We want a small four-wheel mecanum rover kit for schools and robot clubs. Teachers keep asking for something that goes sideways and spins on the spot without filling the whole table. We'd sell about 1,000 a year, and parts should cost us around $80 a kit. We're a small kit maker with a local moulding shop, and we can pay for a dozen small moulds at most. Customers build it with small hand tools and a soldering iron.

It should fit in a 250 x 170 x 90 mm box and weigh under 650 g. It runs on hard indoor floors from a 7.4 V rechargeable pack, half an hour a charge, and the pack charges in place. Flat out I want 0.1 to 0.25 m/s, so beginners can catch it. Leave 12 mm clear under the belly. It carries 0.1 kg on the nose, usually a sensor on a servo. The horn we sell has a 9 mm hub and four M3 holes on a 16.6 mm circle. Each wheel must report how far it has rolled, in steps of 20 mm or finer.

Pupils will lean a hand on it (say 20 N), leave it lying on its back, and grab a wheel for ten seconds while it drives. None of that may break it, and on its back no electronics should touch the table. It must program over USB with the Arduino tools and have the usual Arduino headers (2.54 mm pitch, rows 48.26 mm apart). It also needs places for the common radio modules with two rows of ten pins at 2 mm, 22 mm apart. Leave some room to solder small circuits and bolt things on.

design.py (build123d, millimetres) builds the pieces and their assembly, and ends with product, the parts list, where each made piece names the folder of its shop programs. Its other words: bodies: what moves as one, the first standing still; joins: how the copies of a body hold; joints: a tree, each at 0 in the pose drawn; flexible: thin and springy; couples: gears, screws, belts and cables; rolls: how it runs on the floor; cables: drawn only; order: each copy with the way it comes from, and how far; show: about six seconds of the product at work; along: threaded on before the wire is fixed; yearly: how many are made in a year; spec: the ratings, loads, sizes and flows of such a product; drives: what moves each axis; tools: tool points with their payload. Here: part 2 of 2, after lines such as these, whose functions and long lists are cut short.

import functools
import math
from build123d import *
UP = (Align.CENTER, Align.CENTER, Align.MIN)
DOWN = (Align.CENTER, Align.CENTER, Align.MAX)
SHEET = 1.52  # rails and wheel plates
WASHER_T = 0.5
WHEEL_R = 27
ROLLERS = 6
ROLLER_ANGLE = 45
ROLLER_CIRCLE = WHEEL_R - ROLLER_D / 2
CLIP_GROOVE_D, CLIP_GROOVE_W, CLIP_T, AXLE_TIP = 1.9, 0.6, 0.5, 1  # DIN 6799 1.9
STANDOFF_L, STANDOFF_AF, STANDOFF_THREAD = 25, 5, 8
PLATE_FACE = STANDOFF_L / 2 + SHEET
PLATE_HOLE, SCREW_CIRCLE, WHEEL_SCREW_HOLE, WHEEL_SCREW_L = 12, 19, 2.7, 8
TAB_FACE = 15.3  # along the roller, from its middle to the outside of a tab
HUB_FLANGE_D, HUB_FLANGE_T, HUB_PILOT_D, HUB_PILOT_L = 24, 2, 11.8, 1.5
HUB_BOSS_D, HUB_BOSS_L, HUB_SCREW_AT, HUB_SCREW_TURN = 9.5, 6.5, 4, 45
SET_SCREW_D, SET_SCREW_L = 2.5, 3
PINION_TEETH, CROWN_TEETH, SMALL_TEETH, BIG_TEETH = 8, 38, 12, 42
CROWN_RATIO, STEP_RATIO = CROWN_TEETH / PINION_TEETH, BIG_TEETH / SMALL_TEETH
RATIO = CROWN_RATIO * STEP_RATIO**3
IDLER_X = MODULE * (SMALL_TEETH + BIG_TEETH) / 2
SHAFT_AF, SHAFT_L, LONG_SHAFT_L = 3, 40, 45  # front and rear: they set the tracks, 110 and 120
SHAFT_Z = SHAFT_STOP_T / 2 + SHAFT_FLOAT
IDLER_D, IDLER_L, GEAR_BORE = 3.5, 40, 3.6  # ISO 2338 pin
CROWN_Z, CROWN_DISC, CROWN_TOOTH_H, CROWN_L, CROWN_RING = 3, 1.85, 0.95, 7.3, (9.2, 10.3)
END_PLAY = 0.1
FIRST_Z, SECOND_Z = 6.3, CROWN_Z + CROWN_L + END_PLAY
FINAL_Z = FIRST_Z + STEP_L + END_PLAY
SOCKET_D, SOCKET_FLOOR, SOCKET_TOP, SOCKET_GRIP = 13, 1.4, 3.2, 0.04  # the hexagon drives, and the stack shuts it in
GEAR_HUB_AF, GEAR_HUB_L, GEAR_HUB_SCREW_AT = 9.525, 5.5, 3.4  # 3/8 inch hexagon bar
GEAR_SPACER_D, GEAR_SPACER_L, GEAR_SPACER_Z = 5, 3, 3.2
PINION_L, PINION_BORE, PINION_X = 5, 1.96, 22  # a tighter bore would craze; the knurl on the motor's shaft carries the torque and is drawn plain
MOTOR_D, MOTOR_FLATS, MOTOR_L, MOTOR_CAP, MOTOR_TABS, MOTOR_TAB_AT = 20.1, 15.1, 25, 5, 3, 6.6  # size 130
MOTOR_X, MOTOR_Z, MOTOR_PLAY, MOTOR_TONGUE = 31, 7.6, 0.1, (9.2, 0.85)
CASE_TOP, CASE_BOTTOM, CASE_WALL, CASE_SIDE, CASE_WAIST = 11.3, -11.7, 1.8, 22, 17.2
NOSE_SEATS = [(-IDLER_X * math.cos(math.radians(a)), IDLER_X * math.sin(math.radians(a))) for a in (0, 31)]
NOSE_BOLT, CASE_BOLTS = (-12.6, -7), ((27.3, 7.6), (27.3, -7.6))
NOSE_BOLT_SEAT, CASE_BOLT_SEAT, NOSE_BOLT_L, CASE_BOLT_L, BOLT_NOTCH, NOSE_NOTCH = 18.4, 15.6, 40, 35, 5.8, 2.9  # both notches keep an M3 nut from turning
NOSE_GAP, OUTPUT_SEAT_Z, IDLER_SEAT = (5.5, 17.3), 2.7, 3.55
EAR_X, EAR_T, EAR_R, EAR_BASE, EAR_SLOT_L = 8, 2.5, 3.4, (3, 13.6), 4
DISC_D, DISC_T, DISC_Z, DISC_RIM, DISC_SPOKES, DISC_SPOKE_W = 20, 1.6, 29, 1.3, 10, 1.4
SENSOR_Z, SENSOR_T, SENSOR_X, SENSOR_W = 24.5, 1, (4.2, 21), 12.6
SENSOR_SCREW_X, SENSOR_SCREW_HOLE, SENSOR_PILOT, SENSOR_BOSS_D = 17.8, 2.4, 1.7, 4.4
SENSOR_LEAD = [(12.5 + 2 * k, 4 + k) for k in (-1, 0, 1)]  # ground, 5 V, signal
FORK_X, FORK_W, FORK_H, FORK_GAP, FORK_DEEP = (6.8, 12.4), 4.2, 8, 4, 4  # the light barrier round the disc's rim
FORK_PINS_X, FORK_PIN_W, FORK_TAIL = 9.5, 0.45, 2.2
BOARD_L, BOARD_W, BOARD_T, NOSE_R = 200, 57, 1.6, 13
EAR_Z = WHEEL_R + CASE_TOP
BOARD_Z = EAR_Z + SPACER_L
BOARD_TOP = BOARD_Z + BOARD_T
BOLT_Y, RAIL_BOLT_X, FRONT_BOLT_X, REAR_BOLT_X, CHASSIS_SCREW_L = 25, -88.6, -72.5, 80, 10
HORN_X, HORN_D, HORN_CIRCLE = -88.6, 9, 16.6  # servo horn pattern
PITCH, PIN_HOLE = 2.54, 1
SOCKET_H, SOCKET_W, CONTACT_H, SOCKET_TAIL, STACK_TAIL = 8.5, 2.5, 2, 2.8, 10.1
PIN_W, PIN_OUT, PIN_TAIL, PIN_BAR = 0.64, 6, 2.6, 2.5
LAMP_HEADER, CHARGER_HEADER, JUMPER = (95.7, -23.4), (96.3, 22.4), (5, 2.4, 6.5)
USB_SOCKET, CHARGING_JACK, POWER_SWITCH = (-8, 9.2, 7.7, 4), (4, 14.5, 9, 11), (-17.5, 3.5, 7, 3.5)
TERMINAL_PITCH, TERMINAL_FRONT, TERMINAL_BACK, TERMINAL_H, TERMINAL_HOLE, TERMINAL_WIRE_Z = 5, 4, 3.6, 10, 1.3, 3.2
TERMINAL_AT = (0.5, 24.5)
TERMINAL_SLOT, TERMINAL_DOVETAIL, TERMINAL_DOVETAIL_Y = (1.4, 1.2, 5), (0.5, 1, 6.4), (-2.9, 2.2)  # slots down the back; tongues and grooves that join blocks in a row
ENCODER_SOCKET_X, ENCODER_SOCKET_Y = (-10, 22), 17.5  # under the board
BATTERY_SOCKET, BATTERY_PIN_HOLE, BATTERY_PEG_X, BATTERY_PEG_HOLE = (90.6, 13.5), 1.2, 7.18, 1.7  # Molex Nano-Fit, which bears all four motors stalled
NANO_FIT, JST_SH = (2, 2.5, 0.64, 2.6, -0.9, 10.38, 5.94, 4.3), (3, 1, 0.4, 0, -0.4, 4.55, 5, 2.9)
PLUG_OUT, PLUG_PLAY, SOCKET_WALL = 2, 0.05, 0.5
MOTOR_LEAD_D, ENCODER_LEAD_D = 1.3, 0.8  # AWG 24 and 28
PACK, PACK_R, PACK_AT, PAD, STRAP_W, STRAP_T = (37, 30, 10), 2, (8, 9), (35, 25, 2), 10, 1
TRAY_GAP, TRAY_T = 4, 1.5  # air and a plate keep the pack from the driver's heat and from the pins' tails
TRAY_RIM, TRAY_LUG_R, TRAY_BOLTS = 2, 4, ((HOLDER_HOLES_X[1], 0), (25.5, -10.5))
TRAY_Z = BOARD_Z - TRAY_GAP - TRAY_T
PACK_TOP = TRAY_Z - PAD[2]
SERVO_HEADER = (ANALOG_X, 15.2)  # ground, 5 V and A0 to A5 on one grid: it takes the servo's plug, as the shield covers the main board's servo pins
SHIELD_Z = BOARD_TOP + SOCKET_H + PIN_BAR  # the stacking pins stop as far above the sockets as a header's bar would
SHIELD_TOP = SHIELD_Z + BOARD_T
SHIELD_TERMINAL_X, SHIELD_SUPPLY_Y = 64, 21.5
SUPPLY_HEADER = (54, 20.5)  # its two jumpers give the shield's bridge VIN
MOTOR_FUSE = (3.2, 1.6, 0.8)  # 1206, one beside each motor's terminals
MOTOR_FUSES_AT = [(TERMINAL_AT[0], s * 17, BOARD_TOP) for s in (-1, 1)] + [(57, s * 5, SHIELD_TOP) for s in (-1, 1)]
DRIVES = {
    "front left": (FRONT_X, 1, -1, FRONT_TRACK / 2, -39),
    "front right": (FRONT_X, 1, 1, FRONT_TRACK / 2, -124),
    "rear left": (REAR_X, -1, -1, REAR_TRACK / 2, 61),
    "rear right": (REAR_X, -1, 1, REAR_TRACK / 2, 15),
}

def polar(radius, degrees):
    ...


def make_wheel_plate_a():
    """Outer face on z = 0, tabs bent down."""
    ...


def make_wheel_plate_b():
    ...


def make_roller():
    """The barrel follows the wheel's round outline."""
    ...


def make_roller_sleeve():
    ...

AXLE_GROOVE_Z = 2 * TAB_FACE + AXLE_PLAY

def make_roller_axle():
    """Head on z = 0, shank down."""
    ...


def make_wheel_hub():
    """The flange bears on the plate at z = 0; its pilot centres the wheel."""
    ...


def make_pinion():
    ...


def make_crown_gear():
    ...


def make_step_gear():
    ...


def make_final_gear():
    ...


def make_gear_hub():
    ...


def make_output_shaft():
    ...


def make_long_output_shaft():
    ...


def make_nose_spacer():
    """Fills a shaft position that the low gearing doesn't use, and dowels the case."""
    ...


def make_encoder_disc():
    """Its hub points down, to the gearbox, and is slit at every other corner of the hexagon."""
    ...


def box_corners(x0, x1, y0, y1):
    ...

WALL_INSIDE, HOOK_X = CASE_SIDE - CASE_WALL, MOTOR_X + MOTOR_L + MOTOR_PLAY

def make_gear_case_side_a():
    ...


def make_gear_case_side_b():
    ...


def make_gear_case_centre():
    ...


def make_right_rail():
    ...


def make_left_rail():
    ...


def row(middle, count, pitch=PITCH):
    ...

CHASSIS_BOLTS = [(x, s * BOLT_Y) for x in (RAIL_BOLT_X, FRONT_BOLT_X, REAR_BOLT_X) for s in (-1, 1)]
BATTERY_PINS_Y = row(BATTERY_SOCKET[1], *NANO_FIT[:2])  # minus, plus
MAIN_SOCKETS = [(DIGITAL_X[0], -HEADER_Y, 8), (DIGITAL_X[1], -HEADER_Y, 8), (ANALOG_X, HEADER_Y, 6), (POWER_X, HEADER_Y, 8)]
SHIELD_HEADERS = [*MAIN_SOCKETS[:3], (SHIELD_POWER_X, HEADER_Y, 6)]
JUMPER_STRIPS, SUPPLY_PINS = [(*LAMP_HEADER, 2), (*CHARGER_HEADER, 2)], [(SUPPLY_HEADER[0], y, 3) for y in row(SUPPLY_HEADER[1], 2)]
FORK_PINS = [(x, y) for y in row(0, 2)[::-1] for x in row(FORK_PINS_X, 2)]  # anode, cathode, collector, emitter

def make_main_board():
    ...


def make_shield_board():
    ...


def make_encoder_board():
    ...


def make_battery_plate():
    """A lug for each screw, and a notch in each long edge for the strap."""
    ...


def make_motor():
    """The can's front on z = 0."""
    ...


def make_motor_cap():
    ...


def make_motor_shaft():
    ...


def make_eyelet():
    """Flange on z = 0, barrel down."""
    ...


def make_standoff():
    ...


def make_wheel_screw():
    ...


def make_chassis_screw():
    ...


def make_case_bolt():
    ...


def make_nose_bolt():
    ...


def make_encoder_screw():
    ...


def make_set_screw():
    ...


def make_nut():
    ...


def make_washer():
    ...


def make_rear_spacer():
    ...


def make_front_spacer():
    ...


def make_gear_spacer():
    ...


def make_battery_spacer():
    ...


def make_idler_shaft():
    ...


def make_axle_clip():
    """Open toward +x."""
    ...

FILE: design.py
def terminal_housing(poles):
    """On the board at z = 0, poles along x, wires from -y."""
    with BuildPart() as housing:
        with BuildSketch(Plane.YZ):
            Polygon((-TERMINAL_FRONT, 0), (TERMINAL_BACK, 0), (TERMINAL_BACK, 5), (2.4, TERMINAL_H), (-2.6, TERMINAL_H), (-TERMINAL_FRONT, 6.4), align=None)
        extrude(amount=poles * TERMINAL_PITCH / 2, both=True)
        with GridLocations(TERMINAL_PITCH, 1, poles, 1):
            with Locations((0, -TERMINAL_FRONT, 1.2)):
                Box(3.8, TERMINAL_FRONT + 2.4, 4.6, align=(Align.CENTER, Align.MIN, Align.MIN), mode=Mode.SUBTRACT)
            with Locations((0, 0, 5)):
                Cylinder(1.9, TERMINAL_H, align=UP, mode=Mode.SUBTRACT)
            Cylinder(0.5, 4, mode=Mode.SUBTRACT)
            with Locations((0, TERMINAL_BACK, 2.5)):
                Box(*TERMINAL_SLOT, align=UP, mode=Mode.SUBTRACT)
        for end, mode in ((1, Mode.ADD), (-1, Mode.SUBTRACT)):
            with Locations(*[(end * poles * TERMINAL_PITCH / 2, y) for y in TERMINAL_DOVETAIL_Y]):
                Box(*TERMINAL_DOVETAIL, align=UP, mode=mode)
    return housing.part


def terminal_clamps(poles):
    with BuildPart() as clamps:
        with GridLocations(TERMINAL_PITCH, 1, poles, 1):
            with Locations((0, 0, 1.2)):
                Box(3.8, 4.8, 4.6, align=UP)
                Cylinder(0.5, 4.7, align=DOWN)  # solder pin
            with Locations((0, 0, TERMINAL_WIRE_Z)):
                Box(2.4, 6, 2.8, mode=Mode.SUBTRACT)
            with Locations((0, 0, 5.8)):
                Cylinder(1.8, 2.4, align=UP)  # screw head
            with Locations((0, 0, 8.2)):
                Box(4, 0.6, 1.6, mode=Mode.SUBTRACT)
    return clamps.part


def socket_strip(count):
    """On the board at z = 0, contacts along x."""
    with BuildPart() as strip:
        Box(count * PITCH, SOCKET_W, SOCKET_H, align=UP)
        with BuildSketch(Plane.XY.offset(SOCKET_H)):
            with GridLocations(PITCH, 1, count, 1):
                Rectangle(PIN_W - 0.02, PIN_W - 0.02)  # grips the contact below; above, as its springs close it
        extrude(amount=-SOCKET_H, mode=Mode.SUBTRACT)
        with BuildSketch(Plane.XY.offset(SOCKET_H)):
            with GridLocations(PITCH, 1, count, 1):
                Rectangle(1.5, 1.5)
        extrude(amount=-0.5, taper=45, mode=Mode.SUBTRACT)
    return strip.part


def square_pins(count, top, bottom, rows=1):
    with BuildPart() as pins:
        with Locations((0, 0, top)):
            with GridLocations(PITCH, PITCH, count, rows):
                Box(PIN_W, PIN_W, top - bottom, align=DOWN)
    return pins.part


def jumper_header(count, rows):
    """Bar and pins, on the board at z = 0."""
    pins = square_pins(count, PIN_BAR + PIN_OUT, -PIN_TAIL, rows)
    with BuildPart() as bar:
        Box(count * PITCH, rows * PITCH, PIN_BAR, align=UP)
        add(pins, mode=Mode.SUBTRACT)
    return bar.part, pins


def make_jumper():
    with BuildPart() as jumper:
        Box(*JUMPER, align=UP)
        with GridLocations(PITCH, 1, 2, 1):
            Box(PIN_W - 0.02, PIN_W - 0.02, JUMPER[2], align=UP, mode=Mode.SUBTRACT)  # as its springs close them
    return jumper.part


def make_interrupter_pins():
    with BuildPart() as pins:
        with Locations(*[(x, y, 1) for x, y in FORK_PINS]):
            Box(FORK_PIN_W, FORK_PIN_W, 1 + FORK_TAIL, align=DOWN)
    return pins.part


def make_interrupter():
    """Stands on one arm, on the board at z = 0. Its beam crosses the gap 1 from the tips."""
    with BuildPart() as fork:
        with BuildSketch(Plane.XZ):
            Polygon(*box_corners(*FORK_X, 0, FORK_H), align=None)
            with Locations((FORK_X[0], FORK_H / 2)):
                Rectangle(2 * FORK_DEEP, FORK_GAP, mode=Mode.SUBTRACT)
        extrude(amount=FORK_W / 2, both=True)
        add(make_interrupter_pins(), mode=Mode.SUBTRACT)
    return fork.part


def lead_connector(poles, pitch, pin, tail, back, mouth, width, height):
    """Side-entry socket, its pins and its plug. The pins meet the board at the origin; the mouth faces +x, with a slot for the plug's key."""
    floor, along_x = back + 0.3 * (mouth - back), (Align.MIN, Align.CENTER, Align.CENTER)
    room = (width - 2 * SOCKET_WALL, height - 2 * SOCKET_WALL)
    with BuildPart() as pins:
        with GridLocations(1, pitch, 1, poles):
            with Locations((0, 0, height / 2)):
                Box(pin, pin, height / 2 + tail, align=DOWN)
            with Locations((-pin / 2, 0, height / 2)):
                Box(mouth - 1, pin, pin, align=along_x)
    with BuildPart() as socket:
        with Locations((back, 0, height / 2)):
            Box(mouth - back, width, height, align=along_x)
        with Locations((floor, 0, height / 2)):
            Box(mouth, *room, align=along_x, mode=Mode.SUBTRACT)
        with Locations((floor, 0, height)):
            Box(mouth, pitch, height, align=along_x, mode=Mode.SUBTRACT)
        add(pins.part, mode=Mode.SUBTRACT)
    with BuildPart() as plug:
        with Locations((floor, 0, height / 2)):
            Box(mouth + PLUG_OUT - floor, *[size - 2 * PLUG_PLAY for size in room], align=along_x)
            with GridLocations(1, pitch, 1, poles):
                Box(mouth - floor, pin - 0.02, pin - 0.02, align=along_x, mode=Mode.SUBTRACT)  # as the contacts' springs close them
        with Locations((floor, 0, height - SOCKET_WALL)):
            Box(mouth + PLUG_OUT - floor, pitch - 2 * PLUG_PLAY, 2 * SOCKET_WALL, align=along_x)
    return socket.part, pins.part, plug.part


def make_battery_socket():
    """Two pegs take the pull of the plug."""
    with BuildPart() as socket:
        add(lead_connector(*NANO_FIT)[0])
        with Locations(*[(BATTERY_PEG_X, y - BATTERY_SOCKET[1]) for y in BATTERY_PINS_Y]):
            Cylinder(BATTERY_PEG_HOLE / 2 - PLUG_PLAY, BOARD_T, align=DOWN)
    return socket.part


INBOARD = (Align.MAX, Align.CENTER, Align.MIN)  # on the board at z = 0, the front on x = 0


def make_usb_socket():
    _, length, width, height = USB_SOCKET
    with BuildPart() as socket:
        Box(length, width, height, align=INBOARD)
        with Locations((0, 0, 0.4)):
            Box(length - 2, width - 0.8, height - 0.8, align=INBOARD, mode=Mode.SUBTRACT)
        with Locations((-1, 0, 1.5)):
            Box(length - 2, 3.6, 0.9, align=INBOARD)  # tongue
    return socket.part


def make_charging_jack():
    _, length, width, height = CHARGING_JACK
    with BuildPart() as jack:
        Box(length, width, height, align=INBOARD)
        with Locations(Plane((0, 0, 6.5), z_dir=(-1, 0, 0))):
            Cylinder(3.1, 10, align=UP, mode=Mode.SUBTRACT)
            Cylinder(1, 11, align=UP)  # centre pin
    return jack.part


def make_power_switch():
    _, length, width, height = POWER_SWITCH
    with BuildPart() as switch:
        Box(length, width, height, align=INBOARD)
        with Locations((2, 0, 1)):
            Box(3, 1.5, 1.5, align=INBOARD)  # lever
    return switch.part


def make_motor_fuse():
    with BuildPart() as fuse:
        Box(*MOTOR_FUSE, align=UP)
    return fuse.part


def make_battery():
    with BuildPart() as pack:
        Box(*PACK, align=DOWN)
        fillet(pack.edges().filter_by(Axis.X), PACK_R)
    return pack.part


def make_battery_pad():
    with BuildPart() as pad:
        Box(*PAD, align=DOWN)
    return pad.part


def make_battery_strap():
    """Round plate, pad and pack; the plate's top is z = 0."""
    with BuildPart() as strap:
        with BuildSketch(Plane.YZ) as loop:
            Rectangle(PACK[1], TRAY_T + PAD[2] + PACK[2], align=(Align.CENTER, Align.MAX))
            fillet(loop.vertices().group_by(Axis.Y)[0], PACK_R)
            inside = loop.face()
            offset(amount=STRAP_T)
            add(inside, mode=Mode.SUBTRACT)
        extrude(amount=STRAP_W / 2, both=True)
    return strap.part


# ======================================================================== Places


def train_frame(name):
    x, toward, side, _, _ = DRIVES[name]
    return Location(Plane((x, 0, WHEEL_R), x_dir=(toward, 0, 0), z_dir=(0, side, 0)))


def hand(name):
    """+1 where the top rollers need plate A to form an X, -1 for plate B."""
    _, toward, side, _, _ = DRIVES[name]
    return -toward * side


def gear_angles(name):
    """Final gear, second and first step gear, crown and pinion, in mesh at the wheel's angle."""
    final = DRIVES[name][4] + HUB_SCREW_TURN
    second = 180 + 180 / SMALL_TEETH - STEP_RATIO * final
    first = 180 / SMALL_TEETH - STEP_RATIO * (second - 180)
    crown = 180 + 180 / SMALL_TEETH - STEP_RATIO * first
    return final, second, first, crown, 180 / PINION_TEETH + 90 - CROWN_RATIO * crown


TRAINS = [train_frame(n) for n in DRIVES]
FINAL_TURN, SECOND_TURN, FIRST_TURN, CROWN_TURN, PINION_TURN = zip(*[[Rot(Z=a % 360) for a in gear_angles(n)] for n in DRIVES])
SHAFTS = [t * turn for t, turn in zip(TRAINS, FINAL_TURN)]
WHEELS = [train_frame(n) * Pos(Z=d[3]) * Rot(Z=d[4]) for n, d in DRIVES.items()]
WHEELS_A, WHEELS_B = [[w for w, n in zip(WHEELS, DRIVES) if hand(n) == h] for h in (1, -1)]
WHEEL_FACES = [Pos(Z=PLATE_FACE), Rot(X=180) * Pos(Z=PLATE_FACE)]
ROLLER_PLACES = [w * Rot(Z=k * 360 / ROLLERS) * Pos(X=ROLLER_CIRCLE) * Rot(X=-hand(n) * ROLLER_ANGLE) for w, n in zip(WHEELS, DRIVES) for k in range(ROLLERS)]
POSTS = [w * Rot(Z=90 * k) * Pos(X=SCREW_CIRCLE / 2) for w in WHEELS for k in range(4)]
GEARBOXES = [t for t, n in zip(TRAINS, DRIVES) if hand(n) == 1]
MOTORS = [t * Location(Plane((MOTOR_X, 0, MOTOR_Z), x_dir=(0, 1, 0), z_dir=(-1, 0, 0))) for t in TRAINS]
FLIP = Rot(X=180)
LIE_X = Rot(Y=90)
BATTERY_INLET = Pos(*BATTERY_SOCKET, BOARD_TOP)
ENCODER_INLETS = [Location(Plane((ENCODER_SOCKET_X[toward < 0], side * ENCODER_SOCKET_Y, BOARD_Z), x_dir=(-toward, 0, 0), z_dir=(0, 0, -1))) for _, toward, side, _, _ in DRIVES.values()]


def eyelet_places(side):
    """For one side of a gearbox: three in the centre part, then three in the side."""
    seats = [(0, 0), *NOSE_SEATS]
    inward, outward = (Location(), FLIP)[::side]
    return [*[Pos(*s, side * z) * inward for s, z in zip(seats, (OUTPUT_SEAT_Z, NOSE_GAP[0], NOSE_GAP[0]))],
            *[Pos(*s, side * z) * outward for s, z in zip(seats, (WALL_INSIDE, NOSE_GAP[1], NOSE_GAP[1]))]]


if __name__ == "__main__":
    plate_a, plate_b, roller, sleeve, axle, clip = make_wheel_plate_a(), make_wheel_plate_b(), make_roller(), make_roller_sleeve(), make_roller_axle(), make_axle_clip()
    hub, standoff, wheel_screw, set_screw = make_wheel_hub(), make_standoff(), make_wheel_screw(), make_set_screw()
    centre, side_a, side_b, eyelet, nose_spacer = make_gear_case_centre(), make_gear_case_side_a(), make_gear_case_side_b(), make_eyelet(), make_nose_spacer()
    pinion, crown, step, final, gear_hub = make_pinion(), make_crown_gear(), make_step_gear(), make_final_gear(), make_gear_hub()
    shaft, long_shaft, idler, gear_spacer, disc, encoder = make_output_shaft(), make_long_output_shaft(), make_idler_shaft(), make_gear_spacer(), make_encoder_disc(), make_encoder_board()
    motor, motor_cap, motor_shaft = make_motor(), make_motor_cap(), make_motor_shaft()
    case_bolt, nose_bolt, chassis_screw, encoder_screw, nut, washer = make_case_bolt(), make_nose_bolt(), make_chassis_screw(), make_encoder_screw(), make_nut(), make_washer()
    front_spacer, rear_spacer, battery_spacer = make_front_spacer(), make_rear_spacer(), make_battery_spacer()
    terminal, clamps, strip8, strip6 = terminal_housing(2), terminal_clamps(2), socket_strip(8), socket_strip(6)
    tails8, long_tails8, long_tails = square_pins(8, CONTACT_H, -SOCKET_TAIL), square_pins(8, CONTACT_H, -STACK_TAIL), square_pins(6, CONTACT_H, -STACK_TAIL)
    (_, battery_pins, battery_plug), (encoder_socket, encoder_pins, encoder_plug) = lead_connector(*NANO_FIT), lead_connector(*JST_SH)
    (lamp_bar, lamp_pins), (supply_bar, supply_pins), (servo_bar, servo_pins), jumper = jumper_header(2, 1), jumper_header(3, 2), jumper_header(6, 3), make_jumper()
    jumpers = [Pos(*LAMP_HEADER, BOARD_TOP + PIN_BAR), *[Pos(x - PITCH / 2, y, SHIELD_TOP + PIN_BAR) for x, y, _ in SUPPLY_PINS], Pos(*CHARGER_HEADER, BOARD_TOP + PIN_BAR)]
    interrupter, interrupter_pins, fuse = make_interrupter(), make_interrupter_pins(), make_motor_fuse()
    terminals = [Pos(TERMINAL_AT[0], -TERMINAL_AT[1], BOARD_TOP), Pos(*TERMINAL_AT, BOARD_TOP) * Rot(Z=180), Pos(SHIELD_TERMINAL_X, SHIELD_SUPPLY_Y, SHIELD_TOP) * Rot(Z=90)]
    motor_terminal = Pos(SHIELD_TERMINAL_X, 0, SHIELD_TOP) * Rot(Z=90)
    main_sockets = [Pos(x, y, BOARD_TOP) for x, y, _ in MAIN_SOCKETS]
    green_sockets = main_sockets[:2]
    stackers = [Pos(x, y, SHIELD_TOP) for x, y, _ in SHIELD_HEADERS]

    assembly = Compound(children=[
        Pos(Z=BOARD_Z) * make_main_board(),  # Main board-1
        Location() * make_left_rail(),  # Left rail-1
        Location() * make_right_rail(),  # Right rail-1
        *[Pos(x, y, BOARD_Z - SHEET if x == RAIL_BOLT_X else EAR_Z - EAR_T) * FLIP * chassis_screw for x, y in CHASSIS_BOLTS],  # Chassis screw
        *[Pos(x, y, BOARD_TOP) * washer for x, y in CHASSIS_BOLTS],  # Washer
        *[Pos(x, y, BOARD_TOP + WASHER_T) * Rot(Z=30) * nut for x, y in CHASSIS_BOLTS],  # Chassis nut
        *[Pos(x, y, EAR_Z) * front_spacer for x, y in CHASSIS_BOLTS[2:4]],  # Front spacer
        *[Pos(x, y, BOARD_Z - SHEET - WASHER_T) * rear_spacer for x, y in CHASSIS_BOLTS[4:]],  # Rear spacer
        *[Pos(*at, TRAY_Z) * FLIP * chassis_screw for at in TRAY_BOLTS],  # Chassis screw
        *[Pos(*at, BOARD_TOP) * nut for at in TRAY_BOLTS],  # Chassis nut
        *[Pos(*at, TRAY_Z + TRAY_T) * battery_spacer for at in TRAY_BOLTS],  # Battery spacer
        Pos(Z=TRAY_Z) * make_battery_plate(),  # Battery plate-1
        Pos(*PACK_AT, TRAY_Z) * make_battery_pad(),  # Battery pad-1
        Pos(*PACK_AT, PACK_TOP) * make_battery(),  # Battery-1
        Pos(*PACK_AT, TRAY_Z + TRAY_T) * make_battery_strap(),  # Battery strap-1
        BATTERY_INLET * make_battery_socket(),  # Battery socket-1
        BATTERY_INLET * battery_pins,  # Battery socket pins-1
        BATTERY_INLET * battery_plug,  # Battery plug-1
        *[p * encoder_socket for p in ENCODER_INLETS],  # Encoder socket
        *[p * encoder_pins for p in ENCODER_INLETS],  # Encoder socket pins
        *[p * encoder_plug for p in ENCODER_INLETS],  # Encoder plug
        Pos(Z=SHIELD_Z) * make_shield_board(),  # Shield board-1
        *[p * terminal for p in terminals],  # Terminal block
        *[p * clamps for p in terminals],  # Terminal clamps
        motor_terminal * terminal_housing(4),  # Four-pole terminal block-1
        motor_terminal * terminal_clamps(4),  # Four-pole terminal clamps-1
        *[Pos(*at) * fuse for at in MOTOR_FUSES_AT],  # Motor fuse
        Pos(BOARD_L / 2, USB_SOCKET[0], BOARD_TOP) * make_usb_socket(),  # USB socket-1
        Pos(BOARD_L / 2, CHARGING_JACK[0], BOARD_TOP) * make_charging_jack(),  # Charging jack-1
        Pos(BOARD_L / 2, POWER_SWITCH[0], BOARD_TOP) * make_power_switch(),  # Power switch-1
        *[p * strip8 for p in green_sockets],  # Digital socket
        main_sockets[3] * strip8,  # Power socket-1
        *[p * tails8 for p in green_sockets + main_sockets[3:]],  # Socket contacts
        main_sockets[2] * strip6,  # Analog socket-1
        main_sockets[2] * square_pins(6, CONTACT_H, -SOCKET_TAIL),  # Analog socket contacts-1
        *[p * strip8 for p in stackers[:2]],  # Digital stacking socket
        *[p * long_tails8 for p in stackers[:2]],  # Digital stacking pins
        stackers[2] * strip6,  # Analog stacking socket-1
        stackers[3] * strip6,  # Power stacking socket-1
        *[p * long_tails for p in stackers[2:]],  # Stacking pins
        Pos(*LAMP_HEADER, BOARD_TOP) * lamp_bar,  # Lamp header-1
        Pos(*LAMP_HEADER, BOARD_TOP) * lamp_pins,  # Lamp header pins-1
        Pos(*CHARGER_HEADER, BOARD_TOP) * lamp_bar,  # Charger header-1
        Pos(*CHARGER_HEADER, BOARD_TOP) * lamp_pins,  # Charger header pins-1
        Pos(*SUPPLY_HEADER, SHIELD_TOP) * supply_bar,  # Supply header-1
        Pos(*SUPPLY_HEADER, SHIELD_TOP) * supply_pins,  # Supply header pins-1
        Pos(*SERVO_HEADER, SHIELD_TOP) * servo_bar,  # Servo header-1
        Pos(*SERVO_HEADER, SHIELD_TOP) * servo_pins,  # Servo header pins-1
        *[p * jumper for p in jumpers],  # Jumper
        *[g * centre for g in GEARBOXES],  # Gear case centre
        *[g * side_a for g in GEARBOXES],  # Gear case side A
        *[g * side_b for g in GEARBOXES],  # Gear case side B
        *[g * p * eyelet for g in GEARBOXES for side in (1, -1) for p in eyelet_places(side)],  # Eyelet
        *[g * Pos(*s, side * sum(NOSE_GAP) / 2) * Rot(Z=a) * nose_spacer for g in GEARBOXES for side in (1, -1) for s, a in zip(NOSE_SEATS, (-20, -50))],  # Nose spacer
        *[g * Pos(IDLER_X, 0, -IDLER_L / 2) * idler for g in GEARBOXES],  # Idler shaft
        *[g * Pos(*NOSE_BOLT, NOSE_BOLT_SEAT) * nose_bolt for g in GEARBOXES],  # Nose bolt
        *[g * Pos(*at, -CASE_BOLT_SEAT) * FLIP * case_bolt for g in GEARBOXES for at in CASE_BOLTS],  # Case bolt
        *[g * p * nut for g in GEARBOXES for p in (Pos(*NOSE_BOLT, -NOSE_BOLT_SEAT) * FLIP, *[Pos(*at, CASE_BOLT_SEAT) for at in CASE_BOLTS])],  # Case nut
        *[m * motor for m in MOTORS],  # Motor
        *[m * motor_cap for m in MOTORS],  # Motor cap
        *[m * motor_shaft for m in MOTORS],  # Motor shaft
        *[m * Pos(Z=MOTOR_X - PINION_X - PINION_L) * turn * pinion for m, turn in zip(MOTORS, PINION_TURN)],  # Pinion
        *[t * Pos(IDLER_X, 0, CROWN_Z) * turn * crown for t, turn in zip(TRAINS, CROWN_TURN)],  # Crown gear
        *[t * Pos(Z=FIRST_Z) * turn * step for t, turn in zip(TRAINS, FIRST_TURN)],  # Step gear
        *[t * Pos(IDLER_X, 0, SECOND_Z) * turn * step for t, turn in zip(TRAINS, SECOND_TURN)],  # Step gear
        *[s * Pos(Z=FINAL_Z) * final for s in SHAFTS],  # Final gear
        *[s * Pos(Z=FINAL_Z + SOCKET_FLOOR) * gear_hub for s in SHAFTS],  # Gear hub
        *[s * Pos(SHAFT_AF / 2 + SET_SCREW_L, 0, FINAL_Z + SOCKET_FLOOR + GEAR_HUB_SCREW_AT) * LIE_X * set_screw for s in SHAFTS],  # Set screw, thread lock
        *[s * Pos(Z=SHAFT_Z) * shaft for s in SHAFTS[:2]],  # Output shaft
        *[s * Pos(Z=SHAFT_Z) * long_shaft for s in SHAFTS[2:]],  # Long output shaft
        *[s * Pos(Z=GEAR_SPACER_Z) * gear_spacer for s in SHAFTS],  # Gear spacer
        *[s * Pos(Z=DISC_Z) * disc for s in SHAFTS],  # Encoder disc
        *[t * Pos(Z=SENSOR_Z) * encoder for t in TRAINS],  # Encoder board
        *[t * Pos(Z=SENSOR_Z + SENSOR_T) * interrupter for t in TRAINS],  # Photo-interrupter
        *[t * Pos(Z=SENSOR_Z + SENSOR_T) * interrupter_pins for t in TRAINS],  # Photo-interrupter pins
        *[t * Pos(SENSOR_SCREW_X, 0, SENSOR_Z + SENSOR_T) * encoder_screw for t in TRAINS],  # Encoder screw
        *[w * Pos(Z=-PLATE_FACE) * hub for w in WHEELS],  # Wheel hub
        *[w * Rot(Z=HUB_SCREW_TURN) * Pos(SHAFT_AF / 2 + SET_SCREW_L, 0, -PLATE_FACE - HUB_FLANGE_T - HUB_SCREW_AT) * LIE_X * set_screw for w in WHEELS],  # Set screw, thread lock
        *[w * face * plate_a for w in WHEELS_A for face in WHEEL_FACES],  # Wheel plate A
        *[w * face * plate_b for w in WHEELS_B for face in WHEEL_FACES],  # Wheel plate B
        *[p * Pos(Z=-STANDOFF_L / 2) * standoff for p in POSTS],  # Standoff
        *[p * Pos(Z=PLATE_FACE) * wheel_screw for p in POSTS],  # Wheel screw, thread lock
        *[p * FLIP * Pos(Z=PLATE_FACE + HUB_FLANGE_T) * wheel_screw for p in POSTS],  # Wheel screw, thread lock
        *[p * roller for p in ROLLER_PLACES],  # Roller
        *[p * sleeve for p in ROLLER_PLACES],  # Roller sleeve
        *[p * Pos(Z=TAB_FACE) * axle for p in ROLLER_PLACES],  # Roller axle
        *[p * Pos(Z=TAB_FACE - AXLE_GROOVE_Z - CLIP_T) * Rot(Z=180) * clip for p in ROLLER_PLACES],  # Axle clip
    ])


# ======================================================================== Product


def spot(place, x=0, y=0, z=0):
    return [round(v, 3) for v in (place * Pos(x, y, z)).position]


def way(place, x=0, y=0, z=0):
    return [round(v, 5) for v in (place * Pos(x, y, z)).position - place.position]


def copies(piece, first, count=1):
    return [f"{piece}-{first + k + 1}" for k in range(count)]


def put(names, coming, travel):
    return {"put": [names] if isinstance(names, str) else names, "from": coming, "travel": travel}


def cable(d, colour, *points):
    """A lead on the frame, through these points."""
    points = [Vector(*p) for p in points]
    steps = [b - a for a, b in zip(points, points[1:])]
    ways = [(a / a.length**2 + b / b.length**2).normalized() for a, b in zip(steps[:1] + steps, steps + steps[-1:])]
    return {"d": d, "finish": f"{colour} plastic", "through": [["frame", [round(v, 2) for v in p], [round(v, 3) for v in w]] for p, w in zip(points, ways)]}


ABOVE, BELOW = [0, 0, 1], [0, 0, -1]
SET_SCREW, WHEEL_SCREW = "Set screw, thread lock", "Wheel screw, thread lock"  # a dry nylon patch, which doesn't craze the ABS
OUTPUT_SHAFTS = copies("Output shaft", 0, 2) + copies("Long output shaft", 0, 2)
bodies, joints, couples, drives, joins, order, tyres = {"frame": ["Main board-1"]}, [], [], [], [], [], []

# Each drive: its wheel, rollers and gear train
for i, (name, train, wheel, motor_place) in enumerate(zip(DRIVES, TRAINS, WHEELS, MOTORS)):
    n, out = i + 1, way(train, z=1)
    inward = way(train, z=-1)
    outer_plate, inner_plate = copies("Wheel plate A" if hand(name) == 1 else "Wheel plate B", 2 * (i // 2), 2)
    posts, outer_screws, inner_screws = copies("Standoff", 4 * i, 4), copies(WHEEL_SCREW, 4 * i, 4), copies(WHEEL_SCREW, 16 + 4 * i, 4)
    bodies[f"{name} wheel"] = [f"{piece}-{n}" for piece in ("Final gear", "Gear hub", SET_SCREW, "Gear spacer", "Encoder disc", "Wheel hub")] + [
        OUTPUT_SHAFTS[i], f"{SET_SCREW}-{n + 4}", outer_plate, inner_plate, *posts, *outer_screws, *inner_screws, *copies("Roller axle", ROLLERS * i, ROLLERS), *copies("Axle clip", ROLLERS * i, ROLLERS)]
    joints.append({"name": f"{name} wheel", "type": "hinge", "on": "frame", "moves": f"{name} wheel", "at": spot(train, z=WALL_INSIDE), "axis": [0, -1, 0]})
    stages = [("second gear", [f"Step gear-{n + 4}"], spot(train, IDLER_X, 0, SECOND_Z), [0, -1, 0], -STEP_RATIO),
              ("first gear", [f"Step gear-{n}"], spot(train, z=FIRST_Z), [0, -1, 0], -STEP_RATIO),
              ("crown gear", [f"Crown gear-{n}"], spot(train, IDLER_X, 0, CROWN_Z), [0, -1, 0], -STEP_RATIO),
              ("motor", [f"Pinion-{n}", f"Motor shaft-{n}"], spot(motor_place), way(motor_place, z=1), CROWN_RATIO * out[1])]
    before, meshing = f"{name} wheel", f"Final gear-{n}"
    for stage, members, at, axis, ratio in stages:
        bodies[f"{name} {stage}"] = members
        joints.append({"name": f"{name} {stage}", "type": "hinge", "on": "frame", "moves": f"{name} {stage}", "at": at, "axis": axis})
        couples.append({"follows": f"{name} {stage}", "drive": before, "ratio": ratio, "between": [members[0], meshing]})
        before, meshing = f"{name} {stage}", members[0]
    # At 6 V: 12,300 rpm over 203.7; 0.7 mN m at best efficiency and 3.5 at stall, through gears of 65%. A full pack can't drive the stall higher.
    # On the floor a wheel slips at 0.03 N m. Held at stall, the last mesh's roots see 58 MPa (12 teeth) and 51 (42 teeth); acetal yields at 65.
    drives.append({"joint": f"{name} wheel", "by": [f"Motor-{n}", f"Motor shaft-{n}"], "rated": 0.092, "peak": 0.46, "speed": round(12300 * 6 / RATIO)})
    tyres.append([f"{name} wheel", *copies("Roller", ROLLERS * i, ROLLERS)])
    joins += [[f"Pinion-{n}", f"Motor shaft-{n}", "press"], [f"Final gear-{n}", f"Gear hub-{n}", "press"], [f"Encoder disc-{n}", OUTPUT_SHAFTS[i], "press"],
              [f"Motor-{n}", f"Gear case side {'A' if hand(name) == 1 else 'B'}-{i // 2 + 1}", "snap"]]
    steps = [{"put": [f"Wheel hub-{n}"]}, put(inner_plate, out, 10), put(posts, out, 10), put(inner_screws, inward, 20), put(outer_plate, out, 10), put(outer_screws, out, 12)]
    for k in range(ROLLERS):
        r, place, body = ROLLERS * i + k + 1, ROLLER_PLACES[ROLLERS * i + k], f"{name} roller {k + 1}"
        bodies[body] = [f"Roller-{r}", f"Roller sleeve-{r}"]
        joints.append({"name": body, "type": "hinge", "on": f"{name} wheel", "moves": body, "at": spot(place), "axis": way(place, z=1)})
        joins.append([f"Roller-{r}", f"Roller sleeve-{r}", "overmould"])
        order.append({"group": body, "steps": [{"put": [f"Roller sleeve-{r}"]}, put(f"Roller-{r}", way(place, z=1), 30)]})  # cured on its sleeve, not slid on
        steps += [put(f"@{body}", way(place, x=1), 20), put(f"Roller axle-{r}", way(place, z=1), 36), put(f"Axle clip-{r}", way(place, x=1), 8)]
    steps.append(put(f"{SET_SCREW}-{n + 4}", way(wheel, *polar(1, HUB_SCREW_TURN)), 4))
    order += [{"group": f"{name} wheel", "steps": steps},
              {"group": f"{name} motor", "steps": [{"put": [f"Motor-{n}", f"Motor cap-{n}", f"Motor shaft-{n}"]}, put(f"Pinion-{n}", way(motor_place, z=1), 8)]}]

# Each gearbox: the two trains are stacked on the centre part, then the sides close them in
for j, gearbox in enumerate(GEARBOXES):
    centre_name = f"Gear case centre-{j + 1}"
    steps, motors = [{"put": [centre_name]}, put(f"Idler shaft-{j + 1}", way(gearbox, z=1), 30)], []
    for i, name in list(enumerate(DRIVES))[2 * j:2 * j + 2]:
        n, out, b = i + 1, way(TRAINS[i], z=1), hand(name) == -1
        side_name = f"Gear case side {'AB'[b]}-{j + 1}"
        centre_eyelets, side_eyelets = copies("Eyelet", 12 * j + 6 * b, 3), copies("Eyelet", 12 * j + 6 * b + 3, 3)
        joins += [[e, centre_name, "press"] for e in centre_eyelets] + [[e, side_name, "press"] for e in side_eyelets]
        nose_spacers = copies("Nose spacer", 4 * j + 2 * b, 2)
        order.append({"group": f"{name} gear hub", "steps": [{"put": [f"Gear hub-{n}"]}, put(f"{SET_SCREW}-{n}", way(SHAFTS[i], x=1), 4)]})  # tightened once on the shaft
        order.append({"group": f"{name} case side", "steps": [{"put": [side_name]}, put(side_eyelets, way(TRAINS[i], z=-1), 20)]})
        steps += [put(centre_eyelets, out, 25), put(f"Crown gear-{n}", out, 25), put(OUTPUT_SHAFTS[i], out, 25), put(f"Gear spacer-{n}", out, 55), put(f"Step gear-{n}", out, 55),
                  put(f"Step gear-{n + 4}", out, 25), put(f"Final gear-{n}", out, 45), put(f"@{name} gear hub", out, 45),
                  put(nose_spacers, out, 20), put(f"@{name} case side", out, 50)]
        motors.append(put(f"@{name} motor", way(TRAINS[i], x=1), 40))
    steps += [put(f"Nose bolt-{j + 1}", way(gearbox, z=1), 50), put(copies("Case bolt", 2 * j, 2), way(gearbox, z=-1), 40),
              put(f"Case nut-{3 * j + 1}", way(gearbox, z=-1), 10), put(copies("Case nut", 3 * j + 1, 2), way(gearbox, z=1), 10), *motors]
    order.append({"group": f"{('front', 'rear')[j]} gearbox", "steps": steps})

# The boards with their sockets and terminals, then the rover
ON_MAIN = [["Terminal block-1", "Terminal clamps-1"], ["Terminal block-2", "Terminal clamps-2"], ["Digital socket-1", "Socket contacts-1"], ["Digital socket-2", "Socket contacts-2"],
           ["Power socket-1", "Socket contacts-3"], ["Analog socket-1", "Analog socket contacts-1"], ["Battery socket-1", "Battery socket pins-1"], ["Lamp header-1", "Lamp header pins-1"],
           ["Charger header-1", "Charger header pins-1"]]
UNDER_MAIN = [[f"Encoder socket-{n}", f"Encoder socket pins-{n}"] for n in range(1, 5)]
ON_SHIELD = [["Terminal block-3", "Terminal clamps-3"], ["Four-pole terminal block-1", "Four-pole terminal clamps-1"], ["Digital stacking socket-1", "Digital stacking pins-1"], ["Digital stacking socket-2", "Digital stacking pins-2"],
             ["Analog stacking socket-1", "Stacking pins-1"], ["Power stacking socket-1", "Stacking pins-2"], ["Supply header-1", "Supply header pins-1"], ["Servo header-1", "Servo header pins-1"]]
ON_EDGE = ["USB socket-1", "Charging jack-1", "Power switch-1"]
MAIN_FUSES, SHIELD_FUSES = copies("Motor fuse", 0, 2), copies("Motor fuse", 2, 2)
joins += [[unit[1], "Main board-1", "solder"] for unit in ON_MAIN + UNDER_MAIN] + [[unit[1], "Shield board-1", "solder"] for unit in ON_SHIELD]
joins += [[piece, "Main board-1", "solder"] for piece in ON_EDGE + MAIN_FUSES] + [[piece, "Shield board-1", "solder"] for piece in SHIELD_FUSES]
joins += [[f"Photo-interrupter pins-{n}", f"Encoder board-{n}", "solder"] for n in range(1, 5)]
joins += [["Digital stacking pins-1", "Digital socket-1", "press"], ["Digital stacking pins-2", "Digital socket-2", "press"], ["Stacking pins-1", "Analog socket-1", "press"], ["Stacking pins-2", "Power socket-1", "press"]]
joins += [["Battery plug-1", "Battery socket pins-1", "press"], *[[f"Encoder plug-{n}", f"Encoder socket pins-{n}", "press"] for n in range(1, 5)]]
joins += [["Jumper-1", "Lamp header pins-1", "press"], ["Jumper-4", "Charger header pins-1", "press"], *[[j, "Supply header pins-1", "press"] for j in copies("Jumper", 1, 2)]]
joins += [[*unit, "press"] for unit in ON_MAIN[2:6] + ON_SHIELD[2:6] + ON_SHIELD[-1:]]  # contacts in their strips, as bought
joins += [[fastener, other, how] for fastener, how in (("Battery pad-1", "glue"), ("Battery strap-1", "tie")) for other in ("Battery plate-1", "Battery-1")]

order += [
    {"group": "shield", "steps": [{"put": ["Shield board-1"]}, *[put(unit, ABOVE, 15) for unit in ON_SHIELD], put(SHIELD_FUSES, ABOVE, 10), *[put(j, ABOVE, 10) for j in copies("Jumper", 1, 2)]]},
    *[{"group": f"{name} encoder", "steps": [{"put": [f"Encoder board-{n}"]}, put([f"Photo-interrupter-{n}", f"Photo-interrupter pins-{n}"], way(train, z=1), 5)]} for n, (name, train) in enumerate(zip(DRIVES, TRAINS), 1)],
    {"put": ["Main board-1"]}, *[put(unit, ABOVE, 10) for unit in ON_MAIN], *[put(unit, BELOW, 10) for unit in UNDER_MAIN], put(ON_EDGE + MAIN_FUSES, ABOVE, 15), put(["Jumper-1", "Jumper-4"], ABOVE, 10),
    put("Left rail-1", [0, -1, 0], 20), put("Right rail-1", [0, 1, 0], 20),
    put(copies("Chassis screw", 0, 2), BELOW, 15), put(copies("Washer", 0, 2), ABOVE, 10), put(copies("Chassis nut", 0, 2), ABOVE, 10),
    put(copies("Front spacer", 0, 2) + copies("Rear spacer", 0, 2), BELOW, 10), put("@front gearbox", BELOW, 30), put("@rear gearbox", BELOW, 30),
    put(copies("Chassis screw", 2, 4), BELOW, 25), put(copies("Washer", 2, 4), ABOVE, 10), put(copies("Chassis nut", 2, 4), ABOVE, 10),
]
for i, name in enumerate(DRIVES):
    out = way(TRAINS[i], z=1)
    order += [put(f"Encoder disc-{i + 1}", out, 30), {"put": [f"@{name} encoder"], "path": [way(TRAINS[i], z=SENSOR_T + END_PLAY), [0, 0, -20]]}, put(f"Encoder screw-{i + 1}", out, 15),
              {"put": [f"Encoder plug-{i + 1}"], "path": [way(ENCODER_INLETS[i], x=5), [0, 0, -2], way(TRAINS[i], z=25)]}, put(f"@{name} wheel", out, 30)]
order += [put(copies("Battery spacer", 0, 2), BELOW, 10), put("Battery plate-1", BELOW, 25), put(copies("Chassis screw", 6, 2), BELOW, 20), put(copies("Chassis nut", 6, 2), ABOVE, 10),
          put("@shield", ABOVE, 35), put("Battery pad-1", BELOW, 20), put("Battery-1", BELOW, 20), {"put": ["Battery strap-1"], "in_place": "wound"}, put("Battery plug-1", [1, 0, 0], 12)]

# Supply rails
#   VBAT   7.4 V (8.4 full) from the pack, through its 6.5 A plug and a change-over MOSFET, a 3 A resettable fuse and the power switch's MOSFET to VIN
#   JACK   6 to 9 V from an adapter, through a diode to the fuse; it turns the change-over MOSFET off, so neither source feeds the other
#   CHARGE 8.4 V, 0.2 A from an adapter on the jack, by a 9.6 V step-up converter, a two-cell charger, its fuse and its jumper: full in 3 hours
#          The pack's own board balances the cells and reads their thermistor
#   VIN    7.4 V, 0.7 A on the level (about 40 minutes), 1.1 A with all wheels at rated torque, 3.2 A with all four stalled on a full pack (7 C):
#          the main board's L298P, and the shield's through the power socket, 1.7 A at most on its 3 A pin
#   VBOOST 6.9 V at least, from the MC34063: feeds +5V (processor, USB bridge, 0.1 A) and +5VA (lamps, encoders, 0.1 A); +3V3 is for radios
# Motors: wound for 6 V and 6.7 ohm, 0.23 A rated and 0.9 A stalled, each on one L298P bridge of 2 A, which drops 1.4 V and 1.15 ohm.
#   Full on, a motor has 5.9 V from 7.4; held on a full pack it takes 0.86 A. So the winding itself limits current and torque, whatever the program does
#   A resettable fuse in each motor's line holds 0.25 A and trips at 0.5 A: it cuts off a held motor, though perhaps not on a low pack, and resets once the motor is switched off
#   front left and right: main board terminals, pins D5 to D8; rear left and right: the shield's four-pole terminal, pins D9 to D12
#   the leads are soldered to the motors' tabs before the gearboxes go on; the order leaves this out
# Encoders: 10 pulses a turn, without direction; ground, +5VA and signal to the sockets under the main board, inputs A0 to A3
# A servo on the nose plugs onto the shield's three-row header at A4 or A5
# The power switch takes VIN from both drivers; there are no brakes and no other stop button.
cables = []
for i, (name, (axle_x, toward, side, _, _)) in enumerate(DRIVES.items()):
    for k, level in enumerate((MOTOR_TAB_AT, -MOTOR_TAB_AT)):
        tab_x, tab_z = axle_x + toward * (MOTOR_X + MOTOR_L + MOTOR_TABS - 1), WHEEL_R + level
        if toward > 0:
            x, z = row(TERMINAL_AT[0], 2, TERMINAL_PITCH)[k], BOARD_TOP + TERMINAL_WIRE_Z
            path = [(x, TERMINAL_AT[1] + 1, z), (x - 0.1, 27.5, z - 0.1), (x - 3.4, 32, z - 2.3),
                    *([(-12.5, 31, 37.8), (-17.5, 25.5, 34.5), (-21.3, 18.5, tab_z)], [(-6, 31, 37), (-12, 27.5, 30.5), (-18, 23, 24), (-21.6, 18, tab_z + 0.5)])[k]]
        else:
            y, z = row(0, 4, TERMINAL_PITCH)[3 - k], SHIELD_TOP + TERMINAL_WIRE_Z
            path = [(SHIELD_TERMINAL_X + 1, y, z), (68, y + 0.2, z), (73.5 + 2 * k, y + 6 + k, z - 2), (71 + 2 * k, 20.5 + k, 51), (63 + 0.5 * k, 28 + 0.5 * k, 49.8 - 2 * k), (55.5 + 2 * k, 30, 41.5 - k),
                    *([(50, 27.5, 34.5), (41, 23, 32), (32.3, 18.3, tab_z - 0.4)], [(52, 25, 30.5), (43, 20.5, 24), (33, 17.8, tab_z + 0.4)])[k]]
        path += [(tab_x, MOTOR_Z + 4, tab_z), (tab_x, MOTOR_Z + 1, tab_z)]
        cables.append(cable(MOTOR_LEAD_D, "black", *[(x, side * y, z) for x, y, z in path]))
    for k, (x, y) in enumerate(SENSOR_LEAD, -1):
        gap, across_plug = (CASE_SIDE + SENSOR_Z) / 2, -k * hand(name) * side
        end = Vector(spot(ENCODER_INLETS[i], JST_SH[5] + PLUG_OUT, 0, JST_SH[7] / 2)) + (0, across_plug * JST_SH[1], 0)
        beside_case = [spot(TRAINS[i], *p) for p in ((x, y, SENSOR_Z), (x + 3, y, gap), (SENSOR_X[1] + 1, y, gap), (32, y + 5 * hand(name) + 2 * (hand(name) < 0), gap - 0.5 - k * hand(name)))]
        cables.append(cable(ENCODER_LEAD_D, "black", *beside_case, end - (toward * 16, -side * 2.5, 0.3), end - (toward * 4, 0, 0), end))
for k, (colour, y) in enumerate(zip(("black", "red"), BATTERY_PINS_Y)):
    z, pack_y, pack_z = BOARD_TOP + 0.9 + 1.5 * k, PACK_AT[1] + PACK[1] / 2, PACK_TOP - PACK[2] / 2 + 1.5 * k
    plug_x, plug_z = BATTERY_SOCKET[0] + NANO_FIT[5] + PLUG_OUT, BOARD_TOP + NANO_FIT[7] / 2
    bow = 8.8 - NANO_FIT[1] * k
    turn = [(plug_x + 1.5 + dx, y + bow + dy, plug_z) for dx, dy in (polar(bow, a) for a in (70, 30, -10, -50, -90))]
    cables.append(cable(MOTOR_LEAD_D, colour, (20, pack_y, pack_z), (22, pack_y + 4, pack_z + 0.5), (29, 31, pack_z + 6), (38, 30.3, z - 1.5), (48, 28.4, z + 0.1), (58, 27.8, z), (70, 29.1, z),
                        (80, 29.25, z), (92, 29.2, z), (plug_x - 2, 29.5 - 1.2 * k, z), *turn, (plug_x, y, plug_z)))

ROLLERS_TURN = {f"{name} roller {k + 1}": 360 * hand(name) for name in DRIVES for k in range(ROLLERS)}
MOTOR = "small brushed DC motor 130, 6 V, 12300 rpm, 0.9 A stalled, knurled shaft"
TERMINAL = "PCB screw terminal KF127, {} poles, 5 mm pitch, 300 V, 10 A"
SOCKET = "coloured shield socket strip, {} contacts, 2.54 mm pitch, 3 A"
STACKER = "stackable shield socket strip with long pins, 6 contacts, 2.54 mm pitch, 3 A"
PACK_SOCKET, SH = "Molex Nano-Fit side-entry socket 105313, 2 poles, 2.5 mm pitch, 6.5 A", "JST SH side-entry socket SM03B-SRSS, 3 poles, 1 mm pitch, 1 A"
STACKER_8, JUMPER_PINS = "stackable shield socket strip with long pins, 8 contacts, 2.54 mm pitch, 3 A", "jumper pin strip, {} pins, 2.54 mm pitch, 3 A"
SERVO_BLOCK = "servo pin block, 3 rows of 6 pins, 2.54 mm pitch, 3 A"
INTERRUPTER = "slotted infrared photo-interrupter, side-mount, 4 mm gap, phototransistor output, 20 mA"
CASE_GREY, GEAR_YELLOW, PLATE_RED = "#45463f plastic", "#d9a520 plastic", "#e0263a anodised"

product = {
    "name": "Four-wheel mecanum rover robot kit",
    "yearly": 1000,
    "pieces": {
        "Main board": {"folder": "main_board", "material": "FR4", "finish": "#24559c plastic"},
        "Shield board": {"folder": "shield_board", "material": "FR4", "finish": "black plastic"},
        "Encoder board": {"folder": "encoder_board", "material": "FR4", "finish": "black plastic"},
        "Left rail": {"folder": "left_rail", "material": "aluminium 5052-H32", "finish": "aluminium"},
        "Right rail": {"folder": "right_rail", "material": "aluminium 5052-H32", "finish": "aluminium"},
        "Wheel plate A": {"folder": "wheel_plate_a", "material": "aluminium 5052-H32", "finish": PLATE_RED},
        "Wheel plate B": {"folder": "wheel_plate_b", "material": "aluminium 5052-H32", "finish": PLATE_RED},
        "Roller": {"folder": "roller", "material": "rubber NR", "finish": "black rubber"},
        "Roller sleeve": {"folder": "roller_sleeve", "material": "brass C260", "finish": "brass"},
        "Roller axle": {"folder": "roller_axle", "material": "brass C260", "finish": "brass"},
        "Wheel hub": {"folder": "wheel_hub", "material": "aluminium 6061-T6", "finish": "aluminium"},
        "Gear case centre": {"folder": "gear_case_centre", "material": "ABS", "finish": CASE_GREY},
        "Gear case side A": {"folder": "gear_case_side_a", "material": "ABS", "finish": CASE_GREY},
        "Gear case side B": {"folder": "gear_case_side_b", "material": "ABS", "finish": CASE_GREY},
        "Nose spacer": {"folder": "nose_spacer", "material": "ABS", "finish": CASE_GREY},
        "Pinion": {"folder": "pinion", "material": "acetal (POM)", "finish": "white plastic"},
        "Crown gear": {"folder": "crown_gear", "material": "acetal (POM)", "finish": GEAR_YELLOW},
        "Step gear": {"folder": "step_gear", "material": "acetal (POM)", "finish": GEAR_YELLOW},
        "Final gear": {"folder": "final_gear", "material": "acetal (POM)", "finish": GEAR_YELLOW},
        "Encoder disc": {"folder": "encoder_disc", "material": "acetal (POM)", "finish": "black plastic"},
        "Gear hub": {"folder": "gear_hub", "material": "brass C360", "finish": "brass"},
        "Output shaft": {"folder": "output_shaft", "material": "steel C45", "finish": "zinc steel"},
        "Long output shaft": {"folder": "long_output_shaft", "material": "steel C45", "finish": "zinc steel"},
        "Battery plate": {"folder": "battery_plate", "material": "ABS", "finish": "black plastic"},
        "Idler shaft": {"bought": f"ISO2338 {IDLER_D}x{IDLER_L}", "finish": "steel"},
        "Gear spacer": {"bought": "round spacer M3.5 x 3, bore 3.6, outside 5, nylon", "material": "PA6", "finish": "black plastic", "grams": 0.03},
        "Motor": {"bought": MOTOR, "material": "steel", "finish": "zinc steel", "grams": 14.6},
        "Motor cap": {"bought": MOTOR, "material": "PA6", "finish": "#e3d9a8 plastic", "grams": 2},
        "Motor shaft": {"bought": MOTOR, "material": "steel", "finish": "steel", "grams": 0.3},
        "Eyelet": {"bought": "flanged brass eyelet bush 3.6 x 4.4 x 2.6", "material": "brass", "finish": "brass", "grams": 0.15},
        "Standoff": {"bought": "hexagon standoff M2.5 x 25, female-female, 5 across flats, aluminium", "material": "aluminium", "finish": "aluminium", "grams": 1.3,
                     "threads": [{"male": False, "d": 2.5, "pitch": 0.45, "from": [0, 0, z], "to": [0, 0, z + s * STANDOFF_THREAD]} for z, s in ((0, 1), (STANDOFF_L, -1))]},
        WHEEL_SCREW: {"bought": f"ISO7380 M2.5x{WHEEL_SCREW_L}", "finish": "blackened steel"},
        SET_SCREW: {"bought": f"ISO4026 M2.5x{SET_SCREW_L}", "finish": "blackened steel"},
        "Axle clip": {"bought": "DIN6799 1.9", "finish": "brass"},
        "Chassis screw": {"bought": f"ISO7380 M3x{CHASSIS_SCREW_L}", "finish": "zinc steel"},
        "Chassis nut": {"bought": "ISO4032 M3", "finish": "zinc steel"},
        "Washer": {"bought": "ISO7089 M3", "finish": "zinc steel"},
        "Case bolt": {"bought": f"ISO7045 M3x{CASE_BOLT_L}", "finish": "zinc steel"},
        "Nose bolt": {"bought": f"long pan head machine screw, M3, {NOSE_BOLT_L} long, cross recess, zinc plated", "material": "steel", "finish": "zinc steel", "grams": 2.2,
                      "threads": [{"male": True, "d": 3, "pitch": 0.5, "from": [0, 0, 0], "to": [0, 0, -NOSE_BOLT_L]}]},
        "Case nut": {"bought": "ISO4032 M3", "finish": "zinc steel"},
        "Encoder screw": {"bought": "TAPPING 2.2x6.5", "finish": "blackened steel"},
        "Front spacer": {"bought": "round spacer M3 x 2, bore 3.2, outside 6, nylon", "material": "PA6", "finish": "white plastic", "grams": 0.05},
        "Rear spacer": {"bought": "NYLON M3"},
        "Battery": {"bought": "lithium polymer battery pack 2S, 7.4 V, 0.45 Ah, 15 C, with protection and balancing board and its thermistor, on a two-core lead",
                    "material": "aluminium foil pouch", "finish": "black plastic", "grams": 26},
        "Battery pad": {"bought": "self-adhesive nylon hook-and-loop pad, mated pair, 35 x 25 x 2", "material": "PA6", "finish": "black plastic", "grams": 0.7},
        "Battery strap": {"bought": "double-sided hook-and-loop strap, 10 x 130", "material": "webbing", "finish": "black plastic", "grams": 0.6, "flexible": True},
        "Battery spacer": {"bought": "round spacer M3 x 4, bore 3.2, outside 6, nylon", "material": "PA6", "finish": "black plastic", "grams": 0.09},
        "Battery socket": {"bought": PACK_SOCKET, "material": "pa66", "finish": "white plastic", "grams": 0.25},
        "Battery socket pins": {"bought": PACK_SOCKET, "material": "brass, tinned", "finish": "tin", "grams": 0.1},
        "Battery plug": {"bought": "Molex Nano-Fit plug 105307, 2 poles, with crimped contacts, 6.5 A", "material": "pa66", "finish": "white plastic", "grams": 0.3},
        "Encoder socket": {"bought": SH, "material": "pa66", "finish": "#efe6cf plastic", "grams": 0.05},
        "Encoder socket pins": {"bought": SH, "material": "brass, tinned", "finish": "tin", "grams": 0.02},
        "Encoder plug": {"bought": "JST SH plug SHR-03V-S with crimped contacts, 1 A", "material": "pbt", "finish": "white plastic", "grams": 0.05},
        "Terminal block": {"bought": TERMINAL.format(2), "material": "pa66", "finish": "#4fb556 plastic", "grams": 0.5},
        "Terminal clamps": {"bought": TERMINAL.format(2), "material": "brass, tinned", "finish": "tin", "grams": 1.2},
        "Four-pole terminal block": {"bought": TERMINAL.format(4), "material": "pa66", "finish": "#4fb556 plastic", "grams": 1},
        "Four-pole terminal clamps": {"bought": TERMINAL.format(4), "material": "brass, tinned", "finish": "tin", "grams": 2.4},
        "Digital socket": {"bought": SOCKET.format(8), "material": "pbt, glass-filled", "finish": "#6cc644 plastic", "grams": 0.5},
        "Power socket": {"bought": SOCKET.format(8), "material": "pbt, glass-filled", "finish": "#ee2222 plastic", "grams": 0.5},
        "Socket contacts": {"bought": SOCKET.format(8), "material": "phosphor bronze, gold flash", "finish": "gold", "grams": 0.08},
        "Analog socket": {"bought": SOCKET.format(6), "material": "pbt, glass-filled", "finish": "#1446e0 plastic", "grams": 0.4},
        "Analog socket contacts": {"bought": SOCKET.format(6), "material": "phosphor bronze, gold flash", "finish": "gold", "grams": 0.06},
        "Analog stacking socket": {"bought": STACKER, "material": "pbt, glass-filled", "finish": "#1446e0 plastic", "grams": 0.4},
        "Power stacking socket": {"bought": STACKER, "material": "pbt, glass-filled", "finish": "#ee2222 plastic", "grams": 0.4},
        "Stacking pins": {"bought": STACKER, "material": "phosphor bronze, gold flash", "finish": "gold", "grams": 0.21},
        "Digital stacking socket": {"bought": STACKER_8, "material": "pbt, glass-filled", "finish": "#6cc644 plastic", "grams": 0.5},
        "Digital stacking pins": {"bought": STACKER_8, "material": "phosphor bronze, gold flash", "finish": "gold", "grams": 0.28},
        "Motor fuse": {"bought": "resettable fuse, surface-mount 1206, holds 0.25 A, trips at 0.5 A, 16 V", "material": "FR4", "finish": "black plastic", "grams": 0.01},
        "USB socket": {"bought": "USB mini-B socket, surface-mount, 5 contacts, 1 A", "material": "steel", "finish": "tin", "grams": 0.8},
        "Charging jack": {"bought": "DC power jack, surface-mount, for a 5.5 x 2.1 mm plug, 2 A", "material": "pbt, glass-filled", "finish": "black plastic", "grams": 1.8},
        "Power switch": {"bought": "slide switch, surface-mount, side lever, 0.3 A", "material": "pbt, glass-filled", "finish": "black plastic", "grams": 0.3},
        "Lamp header": {"bought": JUMPER_PINS.format(2), "material": "pbt, glass-filled", "finish": "black plastic", "grams": 0.05},
        "Lamp header pins": {"bought": JUMPER_PINS.format(2), "material": "brass, tinned", "finish": "tin", "grams": 0.08},
        "Charger header": {"bought": JUMPER_PINS.format(2), "material": "pbt, glass-filled", "finish": "black plastic", "grams": 0.05},
        "Charger header pins": {"bought": JUMPER_PINS.format(2), "material": "brass, tinned", "finish": "tin", "grams": 0.08},
        "Supply header": {"bought": JUMPER_PINS.format("2 rows of 3"), "material": "pbt, glass-filled", "finish": "black plastic", "grams": 0.15},
        "Supply header pins": {"bought": JUMPER_PINS.format("2 rows of 3"), "material": "brass, tinned", "finish": "tin", "grams": 0.23},
        "Servo header": {"bought": SERVO_BLOCK, "material": "pbt, glass-filled", "finish": "black plastic", "grams": 0.45},
        "Servo header pins": {"bought": SERVO_BLOCK, "material": "brass, gold flash", "finish": "gold", "grams": 0.69},
        "Jumper": {"bought": "shorting jumper with phosphor bronze contact, 2.54 mm pitch, 3 A", "material": "pbt, glass-filled", "finish": "black plastic", "grams": 0.13},
        "Photo-interrupter": {"bought": INTERRUPTER, "material": "PC", "finish": "black plastic", "grams": 0.2},
        "Photo-interrupter pins": {"bought": INTERRUPTER, "material": "copper, tinned", "finish": "tin", "grams": 0.02},
    },
    "bodies": bodies,
    "joins": joins,
    "joints": joints,
    "couples": couples,
    "drives": drives,
    "tools": [{"on": "Main board-1", "at": [HORN_X, 0, BOARD_TOP], "payload_kg": 0.1}],
    "rolls": {"along": [-1, 0, 0], "wheels": tyres},
    "cables": cables,
    "order": order,
    "show": [{"move": {"roll": 255}, "seconds": 2}, {"move": {"roll": -170, **ROLLERS_TURN}, "seconds": 3}, {"move": {"roll": 0}, "seconds": 1.4}],
    "spec": {"grams": 550, "volts": 7.4, "size": [222, 151, 88]},
}
